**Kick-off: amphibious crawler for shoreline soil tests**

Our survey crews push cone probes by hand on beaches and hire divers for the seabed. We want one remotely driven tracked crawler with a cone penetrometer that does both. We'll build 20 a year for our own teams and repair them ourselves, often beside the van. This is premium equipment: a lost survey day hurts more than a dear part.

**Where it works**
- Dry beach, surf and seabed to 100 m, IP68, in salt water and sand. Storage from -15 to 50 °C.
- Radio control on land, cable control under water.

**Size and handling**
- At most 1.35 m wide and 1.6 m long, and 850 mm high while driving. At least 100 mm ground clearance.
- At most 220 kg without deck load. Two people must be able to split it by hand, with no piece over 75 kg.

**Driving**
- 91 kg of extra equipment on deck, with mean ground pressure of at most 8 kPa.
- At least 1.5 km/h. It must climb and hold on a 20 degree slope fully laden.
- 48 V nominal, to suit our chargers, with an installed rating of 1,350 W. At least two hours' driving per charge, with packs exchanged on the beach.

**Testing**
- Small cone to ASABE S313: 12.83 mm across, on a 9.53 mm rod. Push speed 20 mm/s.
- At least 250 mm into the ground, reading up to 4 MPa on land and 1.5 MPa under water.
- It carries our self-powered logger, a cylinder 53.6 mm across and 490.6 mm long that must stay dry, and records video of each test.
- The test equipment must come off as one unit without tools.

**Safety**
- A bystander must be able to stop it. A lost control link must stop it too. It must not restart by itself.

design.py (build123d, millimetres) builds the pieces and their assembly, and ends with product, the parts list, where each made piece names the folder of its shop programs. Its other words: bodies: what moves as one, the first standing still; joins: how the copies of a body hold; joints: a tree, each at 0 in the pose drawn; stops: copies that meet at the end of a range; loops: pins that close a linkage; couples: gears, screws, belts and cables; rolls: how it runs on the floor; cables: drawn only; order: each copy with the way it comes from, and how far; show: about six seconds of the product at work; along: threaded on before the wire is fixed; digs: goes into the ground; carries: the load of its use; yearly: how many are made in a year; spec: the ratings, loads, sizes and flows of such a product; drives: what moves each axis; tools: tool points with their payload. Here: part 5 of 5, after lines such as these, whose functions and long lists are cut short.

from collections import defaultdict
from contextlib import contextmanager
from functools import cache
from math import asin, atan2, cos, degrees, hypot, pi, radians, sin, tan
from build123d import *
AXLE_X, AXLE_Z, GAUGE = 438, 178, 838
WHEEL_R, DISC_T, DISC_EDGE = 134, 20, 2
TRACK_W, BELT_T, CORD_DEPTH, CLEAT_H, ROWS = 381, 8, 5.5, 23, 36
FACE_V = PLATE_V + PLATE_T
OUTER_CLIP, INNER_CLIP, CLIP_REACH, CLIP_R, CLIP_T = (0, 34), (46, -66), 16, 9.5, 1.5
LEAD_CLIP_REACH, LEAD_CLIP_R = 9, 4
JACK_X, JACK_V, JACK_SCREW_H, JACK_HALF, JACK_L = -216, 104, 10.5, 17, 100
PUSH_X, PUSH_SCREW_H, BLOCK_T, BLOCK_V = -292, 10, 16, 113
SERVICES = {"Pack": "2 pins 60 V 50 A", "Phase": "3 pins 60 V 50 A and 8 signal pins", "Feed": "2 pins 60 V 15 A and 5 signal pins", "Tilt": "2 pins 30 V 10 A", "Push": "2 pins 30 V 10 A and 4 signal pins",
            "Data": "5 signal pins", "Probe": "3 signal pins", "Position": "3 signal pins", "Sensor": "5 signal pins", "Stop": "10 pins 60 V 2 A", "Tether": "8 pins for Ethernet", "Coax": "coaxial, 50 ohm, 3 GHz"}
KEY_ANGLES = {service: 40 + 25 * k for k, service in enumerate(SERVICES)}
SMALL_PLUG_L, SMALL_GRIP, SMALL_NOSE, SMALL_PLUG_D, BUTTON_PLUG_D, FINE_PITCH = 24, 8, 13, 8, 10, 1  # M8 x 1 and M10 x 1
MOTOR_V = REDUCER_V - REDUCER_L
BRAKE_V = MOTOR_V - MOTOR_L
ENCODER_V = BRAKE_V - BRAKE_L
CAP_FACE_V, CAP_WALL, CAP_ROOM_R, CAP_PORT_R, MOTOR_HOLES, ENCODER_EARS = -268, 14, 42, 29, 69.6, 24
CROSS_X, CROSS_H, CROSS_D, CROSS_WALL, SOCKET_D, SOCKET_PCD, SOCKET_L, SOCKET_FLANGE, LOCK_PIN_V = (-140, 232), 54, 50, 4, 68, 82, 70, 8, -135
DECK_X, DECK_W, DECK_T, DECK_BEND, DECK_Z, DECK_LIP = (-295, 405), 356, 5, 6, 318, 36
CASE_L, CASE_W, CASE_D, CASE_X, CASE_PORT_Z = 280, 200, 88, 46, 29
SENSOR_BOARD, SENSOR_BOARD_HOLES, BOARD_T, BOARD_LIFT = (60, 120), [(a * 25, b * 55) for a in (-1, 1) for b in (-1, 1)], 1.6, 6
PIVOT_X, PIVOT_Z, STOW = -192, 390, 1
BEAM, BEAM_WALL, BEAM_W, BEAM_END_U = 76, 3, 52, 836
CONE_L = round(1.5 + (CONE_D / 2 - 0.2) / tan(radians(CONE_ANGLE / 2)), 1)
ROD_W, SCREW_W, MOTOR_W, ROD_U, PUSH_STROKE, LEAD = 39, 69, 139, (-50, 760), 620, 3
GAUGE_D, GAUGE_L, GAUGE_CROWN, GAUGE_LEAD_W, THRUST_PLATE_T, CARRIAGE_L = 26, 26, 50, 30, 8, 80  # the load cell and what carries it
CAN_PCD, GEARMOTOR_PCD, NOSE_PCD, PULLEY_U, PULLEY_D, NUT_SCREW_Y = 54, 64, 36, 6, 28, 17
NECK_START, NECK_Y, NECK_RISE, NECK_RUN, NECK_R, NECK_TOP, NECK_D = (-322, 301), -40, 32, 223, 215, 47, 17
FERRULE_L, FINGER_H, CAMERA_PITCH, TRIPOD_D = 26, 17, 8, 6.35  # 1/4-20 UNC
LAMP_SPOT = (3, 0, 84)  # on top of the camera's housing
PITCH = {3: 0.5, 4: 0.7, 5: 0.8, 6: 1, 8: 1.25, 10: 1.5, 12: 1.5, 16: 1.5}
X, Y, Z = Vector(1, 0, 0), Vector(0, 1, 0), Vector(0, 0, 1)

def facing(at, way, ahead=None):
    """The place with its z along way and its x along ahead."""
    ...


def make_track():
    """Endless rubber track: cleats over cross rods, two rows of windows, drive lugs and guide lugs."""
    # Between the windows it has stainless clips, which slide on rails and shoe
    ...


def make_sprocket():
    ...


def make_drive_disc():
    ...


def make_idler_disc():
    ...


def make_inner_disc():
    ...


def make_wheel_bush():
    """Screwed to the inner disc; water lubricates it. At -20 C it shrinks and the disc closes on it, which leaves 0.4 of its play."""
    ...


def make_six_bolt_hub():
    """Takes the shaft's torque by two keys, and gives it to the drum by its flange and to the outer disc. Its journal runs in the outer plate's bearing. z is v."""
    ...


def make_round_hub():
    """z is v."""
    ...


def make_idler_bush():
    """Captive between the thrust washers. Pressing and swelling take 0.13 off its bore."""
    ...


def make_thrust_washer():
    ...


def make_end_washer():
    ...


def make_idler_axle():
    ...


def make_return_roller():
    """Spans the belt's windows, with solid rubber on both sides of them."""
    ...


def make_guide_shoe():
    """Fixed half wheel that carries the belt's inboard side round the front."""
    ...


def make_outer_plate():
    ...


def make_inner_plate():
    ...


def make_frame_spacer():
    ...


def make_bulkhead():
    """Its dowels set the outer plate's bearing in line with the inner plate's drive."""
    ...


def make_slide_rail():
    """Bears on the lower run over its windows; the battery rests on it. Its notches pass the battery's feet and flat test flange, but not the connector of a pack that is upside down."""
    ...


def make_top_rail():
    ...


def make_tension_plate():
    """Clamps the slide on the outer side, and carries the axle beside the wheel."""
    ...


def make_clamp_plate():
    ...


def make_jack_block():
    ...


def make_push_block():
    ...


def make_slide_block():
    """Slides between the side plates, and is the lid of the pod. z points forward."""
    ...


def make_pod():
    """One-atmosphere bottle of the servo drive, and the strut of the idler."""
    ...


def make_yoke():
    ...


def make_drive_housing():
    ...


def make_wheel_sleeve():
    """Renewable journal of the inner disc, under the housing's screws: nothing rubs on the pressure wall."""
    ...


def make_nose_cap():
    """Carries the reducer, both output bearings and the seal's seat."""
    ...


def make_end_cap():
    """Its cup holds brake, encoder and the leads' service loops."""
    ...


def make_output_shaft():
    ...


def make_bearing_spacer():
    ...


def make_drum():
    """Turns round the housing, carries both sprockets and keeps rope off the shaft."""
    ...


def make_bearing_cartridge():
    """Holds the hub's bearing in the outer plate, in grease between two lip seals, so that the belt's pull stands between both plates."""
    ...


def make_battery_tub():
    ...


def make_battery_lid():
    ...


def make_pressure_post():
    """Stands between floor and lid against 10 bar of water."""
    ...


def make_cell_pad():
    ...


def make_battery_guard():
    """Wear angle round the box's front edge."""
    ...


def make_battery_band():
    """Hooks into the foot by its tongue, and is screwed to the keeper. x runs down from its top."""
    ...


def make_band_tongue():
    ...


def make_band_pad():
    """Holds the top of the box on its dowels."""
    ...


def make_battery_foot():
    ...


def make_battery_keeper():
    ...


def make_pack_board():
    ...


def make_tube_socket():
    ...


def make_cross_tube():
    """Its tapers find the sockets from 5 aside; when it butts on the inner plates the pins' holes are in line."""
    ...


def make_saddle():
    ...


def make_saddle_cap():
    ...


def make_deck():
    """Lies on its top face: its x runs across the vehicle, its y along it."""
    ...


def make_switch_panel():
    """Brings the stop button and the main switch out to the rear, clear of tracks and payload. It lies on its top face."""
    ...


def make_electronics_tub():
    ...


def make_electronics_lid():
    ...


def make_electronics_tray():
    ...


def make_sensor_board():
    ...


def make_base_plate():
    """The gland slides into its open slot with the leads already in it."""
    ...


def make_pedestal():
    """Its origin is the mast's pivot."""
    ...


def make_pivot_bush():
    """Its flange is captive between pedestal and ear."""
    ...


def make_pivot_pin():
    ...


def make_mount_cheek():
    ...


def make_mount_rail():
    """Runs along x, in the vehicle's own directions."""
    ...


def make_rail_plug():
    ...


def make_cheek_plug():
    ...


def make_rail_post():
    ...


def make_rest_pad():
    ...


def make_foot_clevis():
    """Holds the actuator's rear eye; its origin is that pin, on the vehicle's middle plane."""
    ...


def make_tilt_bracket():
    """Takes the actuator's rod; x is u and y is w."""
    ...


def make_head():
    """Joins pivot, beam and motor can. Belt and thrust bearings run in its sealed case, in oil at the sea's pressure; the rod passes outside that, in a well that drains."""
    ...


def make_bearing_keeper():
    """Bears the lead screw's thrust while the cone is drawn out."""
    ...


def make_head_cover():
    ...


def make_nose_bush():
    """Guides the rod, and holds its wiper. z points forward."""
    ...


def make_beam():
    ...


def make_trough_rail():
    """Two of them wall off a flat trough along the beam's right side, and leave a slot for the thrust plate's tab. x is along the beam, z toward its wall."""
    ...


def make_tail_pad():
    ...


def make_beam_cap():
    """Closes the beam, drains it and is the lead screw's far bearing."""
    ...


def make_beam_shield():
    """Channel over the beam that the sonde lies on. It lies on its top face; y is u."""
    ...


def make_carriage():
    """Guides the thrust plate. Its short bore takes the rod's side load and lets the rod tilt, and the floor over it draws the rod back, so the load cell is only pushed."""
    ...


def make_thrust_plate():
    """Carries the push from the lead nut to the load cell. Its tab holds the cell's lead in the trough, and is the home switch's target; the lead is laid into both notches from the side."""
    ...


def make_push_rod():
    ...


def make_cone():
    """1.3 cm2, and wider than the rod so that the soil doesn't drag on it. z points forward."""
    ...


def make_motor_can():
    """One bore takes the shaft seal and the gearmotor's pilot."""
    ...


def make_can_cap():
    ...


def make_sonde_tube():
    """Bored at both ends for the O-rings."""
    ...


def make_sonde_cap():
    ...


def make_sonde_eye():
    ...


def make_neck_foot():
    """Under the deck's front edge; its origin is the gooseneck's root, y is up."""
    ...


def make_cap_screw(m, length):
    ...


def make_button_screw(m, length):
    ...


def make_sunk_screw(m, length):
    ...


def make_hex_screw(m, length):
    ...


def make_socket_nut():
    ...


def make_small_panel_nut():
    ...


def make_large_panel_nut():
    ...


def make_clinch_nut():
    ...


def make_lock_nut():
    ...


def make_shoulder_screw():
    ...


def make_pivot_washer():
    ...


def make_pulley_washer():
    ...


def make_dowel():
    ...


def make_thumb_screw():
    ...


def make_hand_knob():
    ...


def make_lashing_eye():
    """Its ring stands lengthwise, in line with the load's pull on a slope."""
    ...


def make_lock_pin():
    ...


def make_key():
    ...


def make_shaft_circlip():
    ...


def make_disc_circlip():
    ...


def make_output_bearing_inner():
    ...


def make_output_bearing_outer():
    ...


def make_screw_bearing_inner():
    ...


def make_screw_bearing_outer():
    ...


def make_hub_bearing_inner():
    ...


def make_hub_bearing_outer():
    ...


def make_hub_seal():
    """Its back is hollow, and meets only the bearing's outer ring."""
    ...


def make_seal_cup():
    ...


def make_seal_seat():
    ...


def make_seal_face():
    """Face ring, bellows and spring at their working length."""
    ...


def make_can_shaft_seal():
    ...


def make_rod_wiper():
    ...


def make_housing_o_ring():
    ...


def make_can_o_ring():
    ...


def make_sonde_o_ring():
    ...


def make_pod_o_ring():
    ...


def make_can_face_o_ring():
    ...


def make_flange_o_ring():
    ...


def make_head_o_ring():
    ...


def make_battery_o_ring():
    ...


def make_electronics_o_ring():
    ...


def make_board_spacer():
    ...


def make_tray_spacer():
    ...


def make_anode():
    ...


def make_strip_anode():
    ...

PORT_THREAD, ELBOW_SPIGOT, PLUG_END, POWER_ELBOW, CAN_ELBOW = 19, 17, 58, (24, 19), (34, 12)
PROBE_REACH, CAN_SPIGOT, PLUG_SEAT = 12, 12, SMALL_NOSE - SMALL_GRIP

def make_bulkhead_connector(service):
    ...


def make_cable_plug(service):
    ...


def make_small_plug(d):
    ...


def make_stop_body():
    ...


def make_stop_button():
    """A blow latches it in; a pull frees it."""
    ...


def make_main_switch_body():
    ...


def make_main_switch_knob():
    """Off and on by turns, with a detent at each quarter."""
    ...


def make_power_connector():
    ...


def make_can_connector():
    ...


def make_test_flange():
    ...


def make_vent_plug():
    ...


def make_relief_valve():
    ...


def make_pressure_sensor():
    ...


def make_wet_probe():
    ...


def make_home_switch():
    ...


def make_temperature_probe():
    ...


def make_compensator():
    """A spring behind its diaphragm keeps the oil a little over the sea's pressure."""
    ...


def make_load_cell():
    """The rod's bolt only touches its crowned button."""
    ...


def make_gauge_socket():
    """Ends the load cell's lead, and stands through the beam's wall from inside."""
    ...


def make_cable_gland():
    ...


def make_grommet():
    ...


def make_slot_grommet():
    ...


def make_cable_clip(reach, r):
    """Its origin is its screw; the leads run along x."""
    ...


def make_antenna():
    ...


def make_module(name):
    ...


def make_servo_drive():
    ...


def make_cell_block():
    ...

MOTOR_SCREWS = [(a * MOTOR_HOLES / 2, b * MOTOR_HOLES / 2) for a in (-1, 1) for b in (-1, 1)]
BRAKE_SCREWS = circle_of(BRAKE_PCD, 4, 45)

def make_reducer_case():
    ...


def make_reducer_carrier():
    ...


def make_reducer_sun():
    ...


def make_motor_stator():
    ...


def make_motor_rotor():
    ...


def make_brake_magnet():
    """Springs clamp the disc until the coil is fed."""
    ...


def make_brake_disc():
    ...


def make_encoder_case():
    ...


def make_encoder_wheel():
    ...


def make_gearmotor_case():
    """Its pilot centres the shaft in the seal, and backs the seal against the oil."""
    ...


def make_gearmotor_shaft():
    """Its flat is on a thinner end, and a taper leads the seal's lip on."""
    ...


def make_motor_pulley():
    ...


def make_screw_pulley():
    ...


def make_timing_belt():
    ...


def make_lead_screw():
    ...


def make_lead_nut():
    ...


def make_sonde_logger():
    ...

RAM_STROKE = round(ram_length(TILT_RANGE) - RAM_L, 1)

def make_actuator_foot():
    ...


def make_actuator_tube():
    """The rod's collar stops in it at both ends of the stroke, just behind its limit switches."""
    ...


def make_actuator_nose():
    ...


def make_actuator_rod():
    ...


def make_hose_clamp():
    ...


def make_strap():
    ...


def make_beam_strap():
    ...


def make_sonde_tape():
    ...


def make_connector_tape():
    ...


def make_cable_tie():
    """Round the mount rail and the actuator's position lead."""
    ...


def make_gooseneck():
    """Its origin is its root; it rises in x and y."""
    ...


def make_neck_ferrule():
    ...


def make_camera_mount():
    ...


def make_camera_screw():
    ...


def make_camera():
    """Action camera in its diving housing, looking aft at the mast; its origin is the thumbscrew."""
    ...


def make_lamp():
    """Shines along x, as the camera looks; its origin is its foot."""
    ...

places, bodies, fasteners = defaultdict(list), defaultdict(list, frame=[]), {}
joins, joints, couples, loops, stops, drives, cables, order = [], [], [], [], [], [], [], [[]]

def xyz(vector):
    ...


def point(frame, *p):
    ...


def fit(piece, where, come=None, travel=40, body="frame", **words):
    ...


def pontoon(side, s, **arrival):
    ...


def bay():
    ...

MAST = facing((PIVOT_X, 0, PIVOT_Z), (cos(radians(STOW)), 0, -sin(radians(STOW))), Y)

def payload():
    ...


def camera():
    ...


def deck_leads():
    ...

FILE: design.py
pontoon("left", -1)
bay()
pontoon("right", 1, come=Y, travel=90)
for x, way in zip(CROSS_X, (X, -X)):
    for s in (-1, 1):
        fit("Lock pin", facing((x + way.X * SOCKET_D / 2, s * (GAUGE / 2 + LOCK_PIN_V), AXLE_Z + CROSS_H), way), path=[xyz(way * 77), xyz(Y * s * -81), xyz(Z * 160)])
payload()
camera()
deck_leads()


def copies(piece, shape):
    return [at * shape for at in places[piece]]


if __name__ == "__main__":
    assembly = Compound(children=[
        *copies("Inner plate", make_inner_plate()),  # Inner plate
        *copies("Cable clip", make_cable_clip(CLIP_REACH, CLIP_R)),  # Cable clip
        *copies("Nose cap", make_nose_cap()),  # Nose cap
        *copies("Output bearing outer", make_output_bearing_outer()),  # Output bearing outer
        *copies("Output bearing inner", make_output_bearing_inner()),  # Output bearing inner
        *copies("Bearing spacer", make_bearing_spacer()),  # Bearing spacer
        *copies("Seal cup", make_seal_cup()),  # Seal cup
        *copies("Seal seat", make_seal_seat()),  # Seal seat
        *copies("Seal face", make_seal_face()),  # Seal face
        *copies("Output shaft", make_output_shaft()),  # Output shaft
        *copies("Shaft circlip", make_shaft_circlip()),  # Shaft circlip
        *copies("Reducer key", make_key()),  # Reducer key
        *copies("Reducer case", make_reducer_case()),  # Reducer case
        *copies("Reducer carrier", make_reducer_carrier()),  # Reducer carrier
        *copies("Reducer sun", make_reducer_sun()),  # Reducer sun
        *copies("Motor stator", make_motor_stator()),  # Motor stator
        *copies("Motor rotor", make_motor_rotor()),  # Motor rotor
        *copies("Brake magnet", make_brake_magnet()),  # Brake magnet
        *copies("Brake disc", make_brake_disc()),  # Brake disc
        *copies("Encoder case", make_encoder_case()),  # Encoder case
        *copies("Encoder wheel", make_encoder_wheel()),  # Encoder wheel
        *copies("Housing O ring", make_housing_o_ring()),  # Housing O ring
        *copies("Drive housing", make_drive_housing()),  # Drive housing
        *copies("Wheel sleeve", make_wheel_sleeve()),  # Wheel sleeve
        *copies("Inner disc", make_inner_disc()),  # Inner disc
        *copies("Wheel bush", make_wheel_bush()),  # Wheel bush
        *copies("Disc circlip", make_disc_circlip()),  # Disc circlip
        *copies("End cap", make_end_cap()),  # End cap
        *copies("Power connector", make_power_connector()),  # Power connector
        *copies("Vent plug", make_vent_plug()),  # Vent plug
        *copies("Hub key", make_key()),  # Hub key
        *copies("Drum", make_drum()),  # Drum
        *copies("Sprocket", make_sprocket()),  # Sprocket
        *copies("Frame spacer", make_frame_spacer()),  # Frame spacer
        *copies("Bulkhead", make_bulkhead()),  # Bulkhead
        *copies("Slide block", make_slide_block()),  # Slide block
        *copies("Pack connector", make_bulkhead_connector("Pack")),  # Pack connector
        *copies("Phase connector", make_bulkhead_connector("Phase")),  # Phase connector
        *copies("Feed connector", make_bulkhead_connector("Feed")),  # Feed connector
        *copies("Tilt connector", make_bulkhead_connector("Tilt")),  # Tilt connector
        *copies("Push connector", make_bulkhead_connector("Push")),  # Push connector
        *copies("Data connector", make_bulkhead_connector("Data")),  # Data connector
        *copies("Probe connector", make_bulkhead_connector("Probe")),  # Probe connector
        *copies("Position connector", make_bulkhead_connector("Position")),  # Position connector
        *copies("Sensor connector", make_bulkhead_connector("Sensor")),  # Sensor connector
        *copies("Stop connector", make_bulkhead_connector("Stop")),  # Stop connector
        *copies("Tether connector", make_bulkhead_connector("Tether")),  # Tether connector
        *copies("Pod O ring", make_pod_o_ring()),  # Pod O ring
        *copies("Pod", make_pod()),  # Pod
        *copies("Servo drive", make_servo_drive()),  # Servo drive
        *copies("Yoke", make_yoke()),  # Yoke
        *copies("Wet probe", make_wet_probe()),  # Wet probe
        *copies("Small panel nut", make_small_panel_nut()),  # Small panel nut
        *copies("Pack plug", make_cable_plug("Pack")),  # Pack plug
        *copies("Phase plug", make_cable_plug("Phase")),  # Phase plug
        *copies("Feed plug", make_cable_plug("Feed")),  # Feed plug
        *copies("Tilt plug", make_cable_plug("Tilt")),  # Tilt plug
        *copies("Push plug", make_cable_plug("Push")),  # Push plug
        *copies("Data plug", make_cable_plug("Data")),  # Data plug
        *copies("Probe plug", make_cable_plug("Probe")),  # Probe plug
        *copies("Position plug", make_cable_plug("Position")),  # Position plug
        *copies("Sensor plug", make_cable_plug("Sensor")),  # Sensor plug
        *copies("Stop plug", make_cable_plug("Stop")),  # Stop plug
        *copies("Tether plug", make_cable_plug("Tether")),  # Tether plug
        *copies("Clamp plate", make_clamp_plate()),  # Clamp plate
        *copies("Outer plate", make_outer_plate()),  # Outer plate
        *copies("Bearing cartridge", make_bearing_cartridge()),  # Bearing cartridge
        *copies("Hub seal", make_hub_seal()),  # Hub seal
        *copies("Hub bearing outer", make_hub_bearing_outer()),  # Hub bearing outer
        *copies("Hub bearing inner", make_hub_bearing_inner()),  # Hub bearing inner
        *copies("Slot grommet", make_slot_grommet()),  # Slot grommet
        *copies("Dowel", make_dowel()),  # Dowel
        *copies("Battery foot", make_battery_foot()),  # Battery foot
        *copies("Battery keeper", make_battery_keeper()),  # Battery keeper
        *copies("Tension plate", make_tension_plate()),  # Tension plate
        *copies("Idler axle", make_idler_axle()),  # Idler axle
        *copies("End washer", make_end_washer()),  # End washer
        *copies("Thrust washer", make_thrust_washer()),  # Thrust washer
        *copies("Round hub", make_round_hub()),  # Round hub
        *copies("Idler bush", make_idler_bush()),  # Idler bush
        *copies("Idler disc", make_idler_disc()),  # Idler disc
        *copies("Guide shoe", make_guide_shoe()),  # Guide shoe
        *copies("Lock nut", make_lock_nut()),  # Lock nut
        *copies("Six bolt hub", make_six_bolt_hub()),  # Six bolt hub
        *copies("Drive disc", make_drive_disc()),  # Drive disc
        *copies("Slide rail", make_slide_rail()),  # Slide rail
        *copies("Top rail", make_top_rail()),  # Top rail
        *copies("Return roller", make_return_roller()),  # Return roller
        *copies("Shoulder screw", make_shoulder_screw()),  # Shoulder screw
        *copies("Push block", make_push_block()),  # Push block
        *copies("Jack screw", make_hex_screw(8, JACK_L)),  # Jack screw
        *copies("Jack block", make_jack_block()),  # Jack block
        *copies("Tube socket", make_tube_socket()),  # Tube socket
        *copies("Anode", make_anode()),  # Anode
        *copies("Track", make_track()),  # Track
        *copies("Battery tub", make_battery_tub()),  # Battery tub
        *copies("Cell block", make_cell_block()),  # Cell block
        *copies("Cell pad", make_cell_pad()),  # Cell pad

        *copies("Pressure post", make_pressure_post()),  # Pressure post
        *copies("Contactor", make_module("Contactor")),  # Contactor
        *copies("Fuse holder", make_module("Fuse holder")),  # Fuse holder
        *copies("Board spacer", make_board_spacer()),  # Board spacer
        *copies("Pack board", make_pack_board()),  # Pack board
        *copies("Relief valve", make_relief_valve()),  # Relief valve
        *copies("Test flange", make_test_flange()),  # Test flange
        *copies("Battery O ring", make_battery_o_ring()),  # Battery O ring
        *copies("Battery lid", make_battery_lid()),  # Battery lid
        *copies("Battery guard", make_battery_guard()),  # Battery guard
        *copies("Battery band", make_battery_band()),  # Battery band
        *copies("Band pad", make_band_pad()),  # Band pad
        *copies("Band tongue", make_band_tongue()),  # Band tongue
        *copies("Thumb screw", make_thumb_screw()),  # Thumb screw
        *copies("Deck", make_deck()),  # Deck
        *copies("Grommet", make_grommet()),  # Grommet
        *copies("Clinch nut", make_clinch_nut()),  # Clinch nut
        *copies("Lashing eye", make_lashing_eye()),  # Lashing eye
        *copies("Lead strap", make_cable_clip(CLIP_REACH, CLIP_R)),  # Lead strap
        *copies("Antenna", make_antenna()),  # Antenna
        *copies("Electronics tub", make_electronics_tub()),  # Electronics tub
        *copies("Converter", make_module("Converter")),  # Converter
        *copies("Gyro", make_module("Gyro")),  # Gyro
        *copies("Payload driver", make_module("Payload driver")),  # Payload driver
        *copies("Payload relay", make_module("Payload relay")),  # Payload relay
        *copies("Tray spacer", make_tray_spacer()),  # Tray spacer
        *copies("Electronics tray", make_electronics_tray()),  # Electronics tray
        *copies("Computer", make_module("Computer")),  # Computer
        *copies("Network switch", make_module("Network switch")),  # Network switch
        *copies("Navigation unit", make_module("Navigation unit")),  # Navigation unit
        *copies("Radio", make_module("Radio")),  # Radio
        *copies("Sensor board", make_sensor_board()),  # Sensor board
        *copies("Coax connector", make_bulkhead_connector("Coax")),  # Coax connector
        *copies("Coax plug", make_cable_plug("Coax")),  # Coax plug
        *copies("Pressure sensor", make_pressure_sensor()),  # Pressure sensor
        *copies("Electronics O ring", make_electronics_o_ring()),  # Electronics O ring
        *copies("Electronics lid", make_electronics_lid()),  # Electronics lid
        *copies("Saddle", make_saddle()),  # Saddle
        *copies("Cross tube", make_cross_tube()),  # Cross tube
        *copies("Saddle cap", make_saddle_cap()),  # Saddle cap
        *copies("Neck foot", make_neck_foot()),  # Neck foot
        *copies("Switch panel", make_switch_panel()),  # Switch panel
        *copies("Stop body", make_stop_body()),  # Stop body
        *copies("Stop button", make_stop_button()),  # Stop button
        *copies("Main switch body", make_main_switch_body()),  # Main switch body
        *copies("Main switch knob", make_main_switch_knob()),  # Main switch knob
        *copies("Large panel nut", make_large_panel_nut()),  # Large panel nut
        *copies("Button plug", make_small_plug(BUTTON_PLUG_D)),  # Button plug
        *copies("Small plug", make_small_plug(SMALL_PLUG_D)),  # Small plug
        *copies("Lock pin", make_lock_pin()),  # Lock pin
        *copies("Mount rail", make_mount_rail()),  # Mount rail
        *copies("Rail plug", make_rail_plug()),  # Rail plug
        *copies("Cheek plug", make_cheek_plug()),  # Cheek plug
        *copies("Rail post", make_rail_post()),  # Rail post
        *copies("Pedestal", make_pedestal()),  # Pedestal
        *copies("Pivot bush", make_pivot_bush()),  # Pivot bush
        *copies("Mount cheek", make_mount_cheek()),  # Mount cheek
        *copies("Base plate", make_base_plate()),  # Base plate
        *copies("Cable gland", make_cable_gland()),  # Cable gland
        *copies("Foot clevis", make_foot_clevis()),  # Foot clevis
        *copies("Rest pad", make_rest_pad()),  # Rest pad
        *copies("Cable tie", make_cable_tie()),  # Cable tie
        *copies("Head", make_head()),  # Head
        *copies("Screw bearing outer", make_screw_bearing_outer()),  # Screw bearing outer
        *copies("Screw bearing inner", make_screw_bearing_inner()),  # Screw bearing inner
        *copies("Bearing keeper", make_bearing_keeper()),  # Bearing keeper
        *copies("Screw shaft seal", make_can_shaft_seal()),  # Screw shaft seal
        *copies("Motor can", make_motor_can()),  # Motor can
        *copies("Can shaft seal", make_can_shaft_seal()),  # Can shaft seal
        *copies("Gearmotor case", make_gearmotor_case()),  # Gearmotor case
        *copies("Gearmotor shaft", make_gearmotor_shaft()),  # Gearmotor shaft
        *copies("Can connector", make_can_connector()),  # Can connector
        *copies("Connector tape", make_connector_tape()),  # Connector tape
        *copies("Can cap", make_can_cap()),  # Can cap
        *copies("Can O ring", make_can_o_ring()),  # Can O ring
        *copies("Can face O ring", make_can_face_o_ring()),  # Can face O ring
        *copies("Flange O ring", make_flange_o_ring()),  # Flange O ring
        *copies("Thrust plate", make_thrust_plate()),  # Thrust plate
        *copies("Load cell", make_load_cell()),  # Load cell
        *copies("Carriage", make_carriage()),  # Carriage
        *copies("Lead nut", make_lead_nut()),  # Lead nut
        *copies("Lead screw", make_lead_screw()),  # Lead screw
        *copies("Push rod", make_push_rod()),  # Push rod
        *copies("Rod washer", make_pivot_washer()),  # Rod washer
        *copies("Rod bolt", make_hex_screw(6, 12)),  # Rod bolt
        *copies("Screw pulley", make_screw_pulley()),  # Screw pulley
        *copies("Motor pulley", make_motor_pulley()),  # Motor pulley
        *copies("Timing belt", make_timing_belt()),  # Timing belt
        *copies("Pulley washer", make_pulley_washer()),  # Pulley washer
        *copies("Head cover", make_head_cover()),  # Head cover
        *copies("Head O ring", make_head_o_ring()),  # Head O ring
        *copies("Nose bush", make_nose_bush()),  # Nose bush
        *copies("Rod wiper", make_rod_wiper()),  # Rod wiper
        *copies("Cone", make_cone()),  # Cone
        *copies("Beam", make_beam()),  # Beam
        *copies("Trough rail", make_trough_rail()),  # Trough rail
        *copies("Lead clip", make_cable_clip(LEAD_CLIP_REACH, LEAD_CLIP_R)),  # Lead clip
        *copies("Gauge socket", make_gauge_socket()),  # Gauge socket
        *copies("Socket nut", make_socket_nut()),  # Socket nut
        *copies("Beam cap", make_beam_cap()),  # Beam cap
        *copies("Beam shield", make_beam_shield()),  # Beam shield
        *copies("Tilt bracket", make_tilt_bracket()),  # Tilt bracket
        *copies("Strip anode", make_strip_anode()),  # Strip anode
        *copies("Home switch", make_home_switch()),  # Home switch
        *copies("Temperature probe", make_temperature_probe()),  # Temperature probe
        *copies("Compensator", make_compensator()),  # Compensator
        *copies("Oil plug", make_button_screw(5, 10)),  # Oil plug
        *copies("Tail pad", make_tail_pad()),  # Tail pad
        *copies("Beam strap", make_beam_strap()),  # Beam strap
        *copies("Sonde tube", make_sonde_tube()),  # Sonde tube
        *copies("Sonde cap", make_sonde_cap()),  # Sonde cap
        *copies("Sonde O ring", make_sonde_o_ring()),  # Sonde O ring
        *copies("Sonde logger", make_sonde_logger()),  # Sonde logger
        *copies("Sonde eye", make_sonde_eye()),  # Sonde eye
        *copies("Sonde tape", make_sonde_tape()),  # Sonde tape
        *copies("Strap", make_strap()),  # Strap
        *copies("Pivot pin", make_pivot_pin()),  # Pivot pin
        *copies("Pivot washer", make_pivot_washer()),  # Pivot washer
        *copies("Actuator tube", make_actuator_tube()),  # Actuator tube
        *copies("Actuator foot", make_actuator_foot()),  # Actuator foot
        *copies("Actuator nose", make_actuator_nose()),  # Actuator nose
        *copies("Actuator rod", make_actuator_rod()),  # Actuator rod
        *copies("Hose clamp", make_hose_clamp()),  # Hose clamp
        *copies("Hand knob", make_hand_knob()),  # Hand knob
        *copies("Gooseneck", make_gooseneck()),  # Gooseneck
        *copies("Neck ferrule", make_neck_ferrule()),  # Neck ferrule
        *copies("Camera mount", make_camera_mount()),  # Camera mount
        *copies("Camera", make_camera()),  # Camera
        *copies("Camera screw", make_camera_screw()),  # Camera screw
        *copies("Lamp", make_lamp()),  # Lamp
        *copies("Button screw M3x6", make_button_screw(3, 6)),  # Button screw M3x6
        *copies("Button screw M4x6", make_button_screw(4, 6)),  # Button screw M4x6
        *copies("Button screw M4x10", make_button_screw(4, 10)),  # Button screw M4x10
        *copies("Button screw M4x12", make_button_screw(4, 12)),  # Button screw M4x12
        *copies("Button screw M5x8", make_button_screw(5, 8)),  # Button screw M5x8
        *copies("Button screw M5x10", make_button_screw(5, 10)),  # Button screw M5x10
        *copies("Button screw M5x12", make_button_screw(5, 12)),  # Button screw M5x12
        *copies("Button screw M5x16", make_button_screw(5, 16)),  # Button screw M5x16
        *copies("Button screw M5x20", make_button_screw(5, 20)),  # Button screw M5x20
        *copies("Button screw M6x12", make_button_screw(6, 12)),  # Button screw M6x12
        *copies("Button screw M6x20", make_button_screw(6, 20)),  # Button screw M6x20
        *copies("Button screw M6x30", make_button_screw(6, 30)),  # Button screw M6x30
        *copies("Button screw M8x16", make_button_screw(8, 16)),  # Button screw M8x16
        *copies("Button screw M8x20", make_button_screw(8, 20)),  # Button screw M8x20
        *copies("Button screw M8x30", make_button_screw(8, 30)),  # Button screw M8x30
        *copies("Button screw M8x45", make_button_screw(8, 45)),  # Button screw M8x45
        *copies("Cap screw M3x6", make_cap_screw(3, 6)),  # Cap screw M3x6
        *copies("Cap screw M3x8", make_cap_screw(3, 8)),  # Cap screw M3x8
        *copies("Cap screw M3x30", make_cap_screw(3, 30)),  # Cap screw M3x30
        *copies("Cap screw M4x12", make_cap_screw(4, 12)),  # Cap screw M4x12
        *copies("Cap screw M5x12", make_cap_screw(5, 12)),  # Cap screw M5x12
        *copies("Cap screw M5x16", make_cap_screw(5, 16)),  # Cap screw M5x16
        *copies("Cap screw M5x20", make_cap_screw(5, 20)),  # Cap screw M5x20
        *copies("Cap screw M5x25", make_cap_screw(5, 25)),  # Cap screw M5x25
        *copies("Cap screw M6x16", make_cap_screw(6, 16)),  # Cap screw M6x16
        *copies("Cap screw M6x20", make_cap_screw(6, 20)),  # Cap screw M6x20
        *copies("Cap screw M6x25", make_cap_screw(6, 25)),  # Cap screw M6x25
        *copies("Cap screw M6x30", make_cap_screw(6, 30)),  # Cap screw M6x30
        *copies("Cap screw M8x16", make_cap_screw(8, 16)),  # Cap screw M8x16
        *copies("Cap screw M8x60", make_cap_screw(8, 60)),  # Cap screw M8x60
        *copies("Sunk screw M4x10", make_sunk_screw(4, 10)),  # Sunk screw M4x10
        *copies("Sunk screw M4x12", make_sunk_screw(4, 12)),  # Sunk screw M4x12
        *copies("Sunk screw M4x16", make_sunk_screw(4, 16)),  # Sunk screw M4x16
        *copies("Sunk screw M4x30", make_sunk_screw(4, 30)),  # Sunk screw M4x30
        *copies("Sunk screw M5x12", make_sunk_screw(5, 12)),  # Sunk screw M5x12
        *copies("Sunk screw M5x16", make_sunk_screw(5, 16)),  # Sunk screw M5x16
        *copies("Sunk screw M5x25", make_sunk_screw(5, 25)),  # Sunk screw M5x25
        *copies("Sunk screw M6x16", make_sunk_screw(6, 16)),  # Sunk screw M6x16
        *copies("Sunk screw M6x25", make_sunk_screw(6, 25)),  # Sunk screw M6x25
        *copies("Sunk screw M8x20", make_sunk_screw(8, 20)),  # Sunk screw M8x20
        *copies("Sunk screw M8x25", make_sunk_screw(8, 25)),  # Sunk screw M8x25
        *copies("Sunk screw M8x30", make_sunk_screw(8, 30)),  # Sunk screw M8x30
        *copies("Sunk screw M8x50", make_sunk_screw(8, 50)),  # Sunk screw M8x50
    ])

BLACK, BARE, STEEL, POLYMER = "#1e2024 anodised aluminium", "aluminium", "stainless steel", "#1b1c1f plastic"
MADE = {
    ("aluminium 6061-T6", BLACK): "Outer plate, Inner plate, Frame spacer, Bulkhead, Tension plate, Clamp plate, Jack block, Push block, Slide block, Pod, Drive housing, Nose cap, End cap, Drum, Battery tub, Battery lid, "
                                  "Battery foot, Battery keeper, Tube socket, Cross tube, Saddle, Saddle cap, Electronics tub, Electronics lid, Pedestal, Tilt bracket, Head, Head cover, Beam, Motor can, Can cap, "
                                  "Sonde tube, Neck foot, Bearing cartridge, Trough rail",
    ("aluminium 5052-H32", BLACK): "Yoke, Battery guard, Battery band, Deck, Beam shield, Switch panel",
    ("aluminium 6061-T6", BARE): "Pressure post, Base plate, Mount cheek, Mount rail, Rail plug, Cheek plug, Rail post, Foot clevis",
    ("aluminium 5052-H32", BARE): "Electronics tray",
    ("stainless steel 316", STEEL): "Six bolt hub, Round hub, End washer, Idler axle, Output shaft, Bearing spacer, Band tongue, Bearing keeper, Pivot pin, Push rod, Cone, Wheel sleeve, Thrust plate",
    ("HDPE", POLYMER): "Sprocket, Drive disc, Idler disc, Inner disc, Guide shoe, Slide rail, Top rail",
    ("acetal (POM)", POLYMER): "Idler bush, Thrust washer, Return roller, Pivot bush, Nose bush, Beam cap, Carriage, Sonde cap, Wheel bush",
    ("acetal (POM)", "#a39b8b plastic"): "Sonde eye",
    ("rubber EPDM", "black rubber"): "Rest pad, Band pad, Tail pad",
    ("foam", "grey foam"): "Cell pad",
    ("FR4", "green plastic"): "Pack board, Sensor board",
}


def thread(d, z0, z1, male=True, at=(0, 0), pitch=None):
    return {"male": male, "d": d, "pitch": pitch or PITCH[d], "from": [*at, z0], "to": [*at, z1]}


def bought(name, finish, material, grams=None, *threads):
    return {"bought": name, "finish": finish, "material": material, **({"grams": grams} if grams else {}), **({"threads": list(threads)} if threads else {})}


def steel(name, grams=None, *threads):
    return bought(name, STEEL, "stainless steel 316", grams, *threads)


def nitrile(name):
    return bought(name, "black rubber", "rubber NBR")


def unit(name, grams, finish="dark grey paint", *threads):
    return bought(name, finish, "aluminium 6061-T6", grams, *threads)


REDUCER = "planetary reducer 90 frame, 80:1, keyed hollow output, 140 N m rated, 280 peak"
MOTOR = "brushless servo motor 86 frame, 48 V 550 W, 3000 rpm, 1.75 N m, class F, with a Pt1000 in its winding"
BRAKE = "spring-applied holding brake 60 mm, 2 N m, 24 V 8 W"
ENCODER = "kit encoder 38 mm, 5 V, 1024 lines, for 125 C"
GEARMOTOR = "DC gear motor 52 mm with encoder, 24 V 100 W, 400 rpm, 1.5 N m"
ACTUATOR = "subsea linear actuator with position sensor and end limit switches, self-locking, 24 V 60 W, 2 kN, 152 mm stroke"
STOP_BUTTON = "subsea emergency stop button M16, 40 mm mushroom, latching, pull to reset, three break contacts 60 V 2 A, with an M10 socket"
MAIN_SWITCH = "subsea rotary switch M16 with detent, two poles 60 V 1 A, with an M8 socket"
OUTPUT_BEARING, HUB_BEARING = "ball bearing 6206-2RS, 30 x 62 x 16", "ball bearing 61817-2RS, 85 x 110 x 13, hardened stainless"
SCREW_SET, FACE_SEAL = "stainless lead screw Tr12x3 with machined ends, a polished seal journal and flange nut", "mechanical bellows face seal EN 12756, 35 x 50 x 42.5, silicon carbide, with its seat in a nitrile cup, 12 bar"
SCREW_BEARING = "angular contact ball bearing 708, 8 x 22 x 7, open, for oil"
GOOSENECK, NECK_WAY = "sleeved gooseneck arm 17 x 450 with studs", Vector(cos(radians(NECK_RISE)), -sin(radians(NECK_RISE)))
BOUGHT = {
    "Track": bought("endless rubber track belt 381 wide, 36 pitches of 73, polyester cords, stainless slide clips", "#202226 rubber", "rubber NR", 13000),
    "Reducer case": unit(REDUCER, 2000, "grey paint", *[thread(5, MOTOR_V, MOTOR_V + 14, False, p) for p in MOTOR_SCREWS]),
    "Reducer carrier": bought(REDUCER, "steel", "alloy steel 42CrMo4", 1200),
    "Reducer sun": bought(REDUCER, "steel", "alloy steel 42CrMo4", 100),
    "Motor stator": unit(MOTOR, 1900, "black paint", *[thread(3, BRAKE_V, BRAKE_V + 8, False, p) for p in BRAKE_SCREWS]),
    "Motor rotor": bought(MOTOR, "steel", "steel C45", 800),
    "Brake magnet": bought(BRAKE, "zinc steel", "steel C45", 400, *[thread(3, ENCODER_V, ENCODER_V + 8, False, (0, s * ENCODER_EARS)) for s in (-1, 1)]),
    "Brake disc": bought(BRAKE, "steel", "steel C45", 35),
    "Encoder case": bought(ENCODER, "black plastic", "PC", 20),
    "Encoder wheel": unit(ENCODER, 5, BARE),
    "Output bearing inner": bought(OUTPUT_BEARING, "steel", "bearing steel 100Cr6", 70),
    "Output bearing outer": bought(OUTPUT_BEARING, "steel", "bearing steel 100Cr6", 130),
    "Hub bearing inner": bought(HUB_BEARING, STEEL, "stainless steel 420", 100),
    "Hub bearing outer": bought(HUB_BEARING, STEEL, "stainless steel 420", 170),
    "Screw bearing inner": bought(SCREW_BEARING, "steel", "bearing steel 100Cr6", 4),
    "Screw bearing outer": bought(SCREW_BEARING, "steel", "bearing steel 100Cr6", 8),
    "Seal cup": nitrile(FACE_SEAL),
    "Seal seat": steel(FACE_SEAL, 20),
    "Seal face": steel(FACE_SEAL, 90),
    "Can shaft seal": nitrile("pressure shaft seal 12 x 22 x 7 with a backed lip, 15 bar"),
    "Screw shaft seal": nitrile("shaft seal 12 x 22 x 7 with dust lip and stainless spring"),
    "Hub seal": nitrile("pressure shaft seal 85 x 110 x 7 with a backed lip, dust lip and stainless spring, 15 bar"),
    "Rod wiper": nitrile("rod wiper 9.53 x 16 x 4, low friction"),
    "Head O ring": nitrile("O-ring 102 x 2 NBR"),
    "Can face O ring": nitrile("O-ring 68 x 2 NBR"),
    "Flange O ring": nitrile("O-ring 20 x 1.5 NBR"),
    "Housing O ring": nitrile("O-ring 107.5 x 3 NBR"),
    "Pod O ring": nitrile("O-ring 123.5 x 2 NBR"),
    "Can O ring": nitrile("O-ring 74.5 x 2 NBR"),
    "Sonde O ring": nitrile("O-ring 49 x 3 NBR"),
    "Battery O ring": nitrile("O-ring 352 x 2 NBR"),
    "Electronics O ring": nitrile("O-ring 260 x 2 NBR"),
    "Shaft circlip": bought("circlip DIN 471 30 x 1.5", "steel", "spring steel") | {"flexible": True},
    "Disc circlip": bought("spiral retaining ring 135 x 2.8, stainless", STEEL, "stainless spring steel 301") | {"flexible": True},
    "Reducer key": bought("parallel key DIN 6885 A 8 x 7 x 40, C45", "steel", "steel C45"),
    "Hub key": steel("parallel key DIN 6885 A 8 x 7 x 40, A4"),
    "Dowel": steel("ISO2338 8x12 A4"),
    "Jack screw": steel("ISO4017 M8x100 A4"),
    "Rod bolt": steel("ISO4017 M6x12 A4"),
    "Oil plug": steel("sealing screw M5 x 10 with an O-ring under its button head, A4", None, thread(5, 0, -10)),
    "Lock nut": steel("ISO7040 M8"),
    "Socket nut": steel("thin nut ISO 8675 M8 x 1, A4", None, thread(8, 0, 4, False, pitch=FINE_PITCH)),
    "Small panel nut": steel("thin nut ISO 8675 M12 x 1.5, A4", None, thread(12, 0, 6, False)),
    "Large panel nut": steel("thin nut ISO 8675 M16 x 1.5, A4", None, thread(16, 0, 8, False)),
    "Clinch nut": steel("self-clinching nut M8, knurled, A4", None, thread(8, -2.2, 5.5, False)),
    "Shoulder screw": steel("shoulder screw ISO 7379 10 x 25, M8, A4", None, thread(8, -25, -38)),
    "Pivot washer": steel("large washer ISO 7093 for M6, A4"),
    "Rod washer": steel("large washer 6.4 x 18 x 1.6, A4"),
    "Pulley washer": steel("large washer ISO 7093 for M4, A4"),
    "Thumb screw": steel("knurled thumb screw M6 x 12 with locking patch, A4", None, thread(6, 0, -12)),
    "Hand knob": steel("fluted hand knob 42 with M8 x 20 stud and locking patch, A4", 110, thread(8, 0, -20)),
    "Lashing eye": steel("eye bolt M8 x 13 with locking patch, A4", 60, thread(8, 0, -13)),
    "Lock pin": steel("locking pin 8 x 75 with fluted knob, pointed M8 tip and locking patch, A4", 90, thread(8, -57, -70)),
    "Board spacer": bought("hexagon spacer M3 x 6, male and female", "brass", "brass C360", None, thread(3, 0, -5), thread(3, BOARD_LIFT, 0.6, False)),
    "Tray spacer": bought("hexagon spacer M3 x 32, male and female", "brass", "brass C360", None, thread(3, 0, -5), thread(3, 32, 24, False)),
    "Anode": bought("zinc anode 70 x 26 x 10", "zinc", "zinc"),
    "Strip anode": bought("zinc strip anode 86 x 18 x 4", "#c4c6c8 zinc", "zinc"),
    **{f"{service} connector": steel(f"wet-mate bulkhead socket M16 with O-ring, {contacts}, keyed at {KEY_ANGLES[service]} degrees", 60, thread(16, 0, -PORT_THREAD), thread(16, 22, 8))
       for service, contacts in SERVICES.items()},
    **{f"{service} plug": bought(f"wet-mate plug with locking sleeve, {contacts}, keyed at {KEY_ANGLES[service]} degrees", "#b3261e plastic", "acetal (POM)", 40, thread(16, 8, 22, False))
       for service, contacts in SERVICES.items()},
    "Small plug": bought("keyed wet-mate micro plug M8 x 1, 4 pins 60 V 2 A", "black plastic", "acetal (POM)", 5, thread(SMALL_PLUG_D, 0, SMALL_GRIP, False, pitch=FINE_PITCH)),
    "Button plug": bought("keyed wet-mate micro plug M10 x 1, 6 pins 60 V 2 A", "black plastic", "acetal (POM)", 7, thread(BUTTON_PLUG_D, 0, SMALL_GRIP, False, pitch=FINE_PITCH)),
    "Gauge socket": steel("right-angle wet-mate micro socket M8 x 1, 4 pins, moulded on its lead", 10, thread(SMALL_PLUG_D, -BEAM_WALL, SMALL_NOSE, pitch=FINE_PITCH)),
    "Stop body": bought(STOP_BUTTON, "yellow plastic", "acetal (POM)", 45, thread(16, 0, -PORT_THREAD), thread(BUTTON_PLUG_D, -PORT_THREAD, -PORT_THREAD - SMALL_GRIP, pitch=FINE_PITCH)),
    "Stop button": bought(STOP_BUTTON, "#d0281e plastic", "acetal (POM)", 25),
    "Main switch body": steel(MAIN_SWITCH, 70, thread(16, 0, -PORT_THREAD), thread(SMALL_PLUG_D, -PORT_THREAD, -PORT_THREAD - SMALL_GRIP, pitch=FINE_PITCH)),
    "Main switch knob": bought(MAIN_SWITCH, "black plastic", "acetal (POM)", 12),
    "Power connector": bought("flange-mounted right-angle wet-mate connector with its plug, 60 V 60 A and signal pins", "black plastic", "PPS-GF40", 85),
    "Can connector": bought("flange-mounted right-angle wet-mate connector with its plug, 60 V 10 A and signal pins", "black plastic", "PPS-GF40", 65),
    "Test flange": steel("blank flange with O-ring groove and sealed vacuum test screw, for an 18 bore"),
    "Compensator": bought("diaphragm oil compensator M16 with O-ring, 15 cm3, 0.2 bar, with 230 cm3 of ISO VG 32 oil", "black plastic", "acetal (POM)", 260, thread(16, 0, -14)),
    "Vent plug": steel("vacuum test plug M16 with O-ring", None, thread(16, 0, -11)),
    "Relief valve": steel("subsea pressure relief valve M16 with O-ring, 9 mm bore, opens outward at 0.5 bar", 40, thread(16, 0, -11)),
    "Pressure sensor": steel("pressure and temperature sensor M16 with O-ring, 16 bar absolute, 0.05%, 5 V, 0.5 to 4.5 V output", 40, thread(16, 0, -PORT_THREAD)),
    "Wet probe": bought("wet or dry probe M12, 5 V", "black plastic", "acetal (POM)", 20, thread(12, 0, -30)),
    "Home switch": steel("subsea inductive proximity switch M8 x 1 with socket, flush, 4 mm range, 24 V", 10, thread(8, -BEAM_WALL, SMALL_NOSE, pitch=FINE_PITCH)),
    "Temperature probe": steel("subsea temperature probe M8 with socket, 24 V, 0 to 10 V output", 15, thread(8, 0, -PROBE_REACH), thread(SMALL_PLUG_D, PLUG_SEAT, SMALL_NOSE, pitch=FINE_PITCH)),
    "Load cell": steel("submersible button load cell 26 mm, 2 kN, pressure balanced, 24 V, 4 to 20 mA output, with a 3 mm flexing lead", 100, thread(6, GAUGE_L, GAUGE_L - 10, False)),
    "Cable gland": steel("cable gland M12 with long thread and fluted cap, A4", 90, thread(12, 0, -17)),
    "Grommet": bought("split push-in grommet for a 30 hole in 5 sheet", "black rubber", "rubber EPDM"),
    "Slot grommet": bought("split oval grommet for a 44 x 16 slot", "black rubber", "rubber EPDM"),
    "Cable clip": bought("rubber-lined P-clip 15, A4", "black rubber", "stainless steel 316", 8),
    "Lead clip": bought("rubber-lined P-clip 4, A4", "black rubber", "stainless steel 316", 3),
    "Antenna": bought("submersible satellite and 2.4 GHz antenna on an M12 stud, with two coaxial leads", "black plastic", "ASA", 160, thread(12, 0, -12)),
    "Cell block": bought("lithium-ion cell block 13S8P 21700, 48.1 V 40 Ah, with thermistor and a balancing protection board with soft start and on/off input", "#2f6f4f plastic", "PC", 7900),
    "Contactor": bought("sealed contactor 60 V 80 A, 48 V coil", "black plastic", "PBT-GF30 V0", 110),
    "Fuse holder": bought("two-way blade fuse holder with 58 V fuses of 40 A and 10 A", "black plastic", "PBT-GF30 V0", 25),
    "Servo drive": unit("brushless servo drive 48 V 25 A, 50 A peak for 2 s, CAN, 24 V safe torque off input, 24 V brake output, Pt1000 input; its current limit set to 26 A, its motor overload trip to 14 A, "
                        "its winding limits to fold back at 135 C and trip at 140 C", 260),
    "Converter": unit("DC converter 48 V to 24 V 250 W, two inputs joined by diodes", 150),
    "Gyro": unit("single-axis fibre-optic gyro 5 V 2 W", 130),
    "Payload driver": unit("two-channel motor driver 24 V 10 A with CAN, encoder inputs and a 24 V safe-off input", 110),
    "Payload relay": bought("power relay module 30 V 20 A, normally open, 24 V coil with its diode", "black plastic", "PBT-GF30 V0", 30),
    "Computer": unit("embedded computer 12 V 10 W with CAN and serial ports", 180),
    "Network switch": unit("six-port gigabit Ethernet switch 12 V 3 W", 40),
    "Navigation unit": unit("satellite receiver with attitude and heading unit 5 V 1 W", 30, "red paint"),
    "Radio": unit("network radio 2.4 GHz 12 V 4 W", 50),
    "Gearmotor case": unit(GEARMOTOR, 1050),
    "Gearmotor shaft": steel(GEARMOTOR, 90, thread(4, PULLEY_U + 0.5, PULLEY_U + 12.5, False)),
    "Motor pulley": unit("timing pulley HTD 5M, 18 teeth, 10 mm D bore, anodised", 30, BARE),
    "Screw pulley": unit("timing pulley HTD 5M, 18 teeth, 8 mm D bore, anodised", 32, BARE),
    "Timing belt": bought("timing belt HTD 230-5M-15, polyurethane with aramid cords, oil-proof", "black rubber", "TPU", 15),
    "Lead screw": steel(SCREW_SET, 600, thread(8, PULLEY_U - 11, PULLEY_U + 2)),
    "Lead nut": bought(SCREW_SET, "bronze", "phosphor bronze", 110),
    "Sonde logger": bought("data logger cartridge with its cells and protection, 7.2 V", "#2f6f4f plastic", "PC", 520),
    "Actuator tube": unit(ACTUATOR, 1700, "#1667c9 paint"),
    "Actuator foot": unit(ACTUATOR, 90, BARE),
    "Actuator nose": unit(ACTUATOR, 140, "#1e2024 paint"),
    "Actuator rod": steel(ACTUATOR, 450),
    "Hose clamp": steel("worm-drive hose clip 40 to 60, A4", 25) | {"flexible": True},
    "Strap": bought("hook-and-loop webbing strap 32 wide", "#ff5a14 fabric", "fabric", 20),
    "Lead strap": bought("hook-and-loop cable strap 12 wide, with an eyelet for an M4 screw", "#ff5a14 fabric", "fabric", 2),
    "Beam strap": bought("hook-and-loop webbing strap 44 wide", "#ff5a14 fabric", "fabric", 18),
    "Sonde tape": bought("adhesive cloth tape 6 wide", "#ff5a14 fabric", "fabric", 1),
    "Connector tape": bought("adhesive cloth tape 14 wide", "#ff5a14 fabric", "fabric", 1),
    "Cable tie": bought("cable tie 4.8 x 300", "black plastic", "PA6", 2) | {"flexible": True},
    "Gooseneck": bought(GOOSENECK, "#1b1c1f plastic", "stainless steel 316", 330, {"male": True, "d": 8, "pitch": 1.25, "from": [0, 0, 0], "to": xyz(NECK_WAY * 12)}),
    "Neck ferrule": steel(GOOSENECK, 30, thread(TRIPOD_D, FERRULE_L, FERRULE_L + 5, pitch=1.27)),
    "Camera mount": bought("three-finger mount, 1/4-20 foot, with captive M5 nut", POLYMER, "PC", 12, thread(TRIPOD_D, 0, 6, False, pitch=1.27), {"male": False, "d": 5, "pitch": 0.8, "from": [0, -7.5, FINGER_H], "to": [0, -13.5, FINGER_H]}),
    "Camera screw": bought("camera thumb screw M5 x 20", POLYMER, "stainless steel 316", 12, thread(5, 0, -20)),
    "Camera": bought("action camera with its own cell, in an aluminium diving housing for 100 m with a 1/4-20 thread on top", BLACK, "aluminium 6061-T6", 600,
                     thread(TRIPOD_D, LAMP_SPOT[2], LAMP_SPOT[2] - 6, False, LAMP_SPOT[:2], 1.27)),
    "Lamp": bought("diving lamp for 100 m with its own cells and a 1/4-20 foot", BLACK, "aluminium 6061-T6", 180, thread(TRIPOD_D, 0, -5, pitch=1.27)),
}
pieces = {name: {"folder": name.lower().replace(" ", "_"), "material": material, "finish": finish} for (material, finish), names in MADE.items() for name in names.split(", ")}
pieces["Jack block"]["threads"] = [{"male": False, "d": 8, "pitch": PITCH[8], "from": [-BLOCK_T / 2, 0, JACK_V - FACE_V], "to": [BLOCK_T / 2, 0, JACK_V - FACE_V]}]
pieces["Cone"]["threads"] = [thread(6, -2, -10)]
pieces["Push rod"]["threads"] = [thread(6, u, u + way * 12, False) for u, way in zip(ROD_U, (1, -1))]

SHOW_RUN = 700
SHOW_TURN = round(degrees(SHOW_RUN / (WHEEL_R + CORD_DEPTH)))

product = {
    "name": "Amphibious tracked crawler with cone penetrometer",
    "yearly": 20,
    "pieces": pieces | BOUGHT | fasteners,
    "bodies": dict(bodies),
    "joins": joins,
    "joints": joints,
    "stops": stops,
    "loops": loops,
    "couples": couples,
    "drives": drives,
    "tools": [{"on": "Cone-1", "at": xyz(point(MAST, 0, ROD_W, ROD_U[0] - CONE_L)), "payload_kg": 0}, {"on": "Deck-1", "at": [CASE_X, 0, DECK_Z], "payload_kg": 91}],  # the cone carries nothing
    "rolls": {"along": [-1, 0, 0], "wheels": []},  # it runs on its tracks, and no wheel touches the ground
    "digs": ["Cone-1", "Push rod-1"],
    # Supply rails. Inside the housings each pole and phase is a core of its own, for 150 C: 4 mm2 in 4 across, 1.5 mm2 in 2.5 or 3, 0.75 mm2 in 2.
    #   48 V, 40 A a side: cell block > 40 A fuse > contactor > pack's connector. The pack board precharges the drive for a second at most, and then feeds the contactor's coil.
    #   48 V, 26 A at most, by the drive's set limit: 10 mm lead, 2 x 4 mm2 > pod > servo drive > 12 mm lead, 3 x 4 mm2 > track motor; that lead also brings the brake's 24 V, 0.35 A from the drive's brake output,
    #     the encoder's 5 V, ground and two channels, and the two wires of the winding's Pt1000. The drive trips on a hot winding, and on an open or shorted sensor.
    #   48 V, 8 A: cell block > 10 A fuse > 8 mm lead, 2 x 1.5 mm2, from each pack > converter, with the stop loop, the on/off line and the pack's signals.
    #   24 V, 10 A: converter > payload relay > payload driver > 8 mm lead to the actuator (2.5 A), 9 mm lead to the push motor and its encoder (4.5 A); converter > sensor board > home switch, temperature probe, load cell.
    #   12 V, 1.5 A and 5 V, 1 A: sensor board > computer, switch, radio; gyro, navigation unit, pressure sensor.
    # Signals: the computer's CAN by an 8 mm lead to each pod, which also reads its wet probe, and by a lead in the case to the payload driver;
    #   actuator position (5 mm lead), load cell, home switch and temperature probe (two 4 mm leads) > sensor board > computer; antenna > a coaxial lead each to radio and navigation unit; tether port > switch.
    #   A 16-bit converter reads depth to 8 mm and force to 0.08 N. Under 3 mA from the load cell is a cut lead, and ends the push.
    # On and off: main switch > 4 mm lead > sensor board > pack board > the on/off input of each cell block. Switched off or unplugged, a pack's pins are dead.
    # Stop: the button (6 mm lead) and the sensor board's loop relay lie in series in the two loops that hold the contactors in. The board's enable relay holds itself through the button's third contact, and gives 24 V
    #   to the loop relay, the payload relay, the payload driver and both servo drives. At a stop all of these drop, and the springs apply both brakes. Pulling the button out restarts nothing:
    #   that takes a start command from the console, which the computer passes on only with all drives commanded to rest. Each relay also needs a heartbeat of its own.
    # The camera, its lamp and the sonde run on their own cells and have no lead.
    "cables": cables,
    "order": order[0],
    "carries": [{"on": ["Deck-1"], "newtons": 890}],
    "show": [
        {"move": {"roll": SHOW_RUN, "left track": SHOW_TURN, "right track": SHOW_TURN}, "seconds": 2},
        {"move": {"actuator": RAM_STROKE}, "seconds": 1.8},
        {"move": {"push": PIVOT_Z + ROD_U[0] - CONE_L}, "seconds": 1.2},
        {"move": {"push": 0}, "seconds": 0.9},
        {"move": {"actuator": 0}, "seconds": 1.3},
    ],
    "spec": {"size": [1219, 1219, None], "grams": 197000, "volts": 48, "watts": 1350, "ip": 68},
}
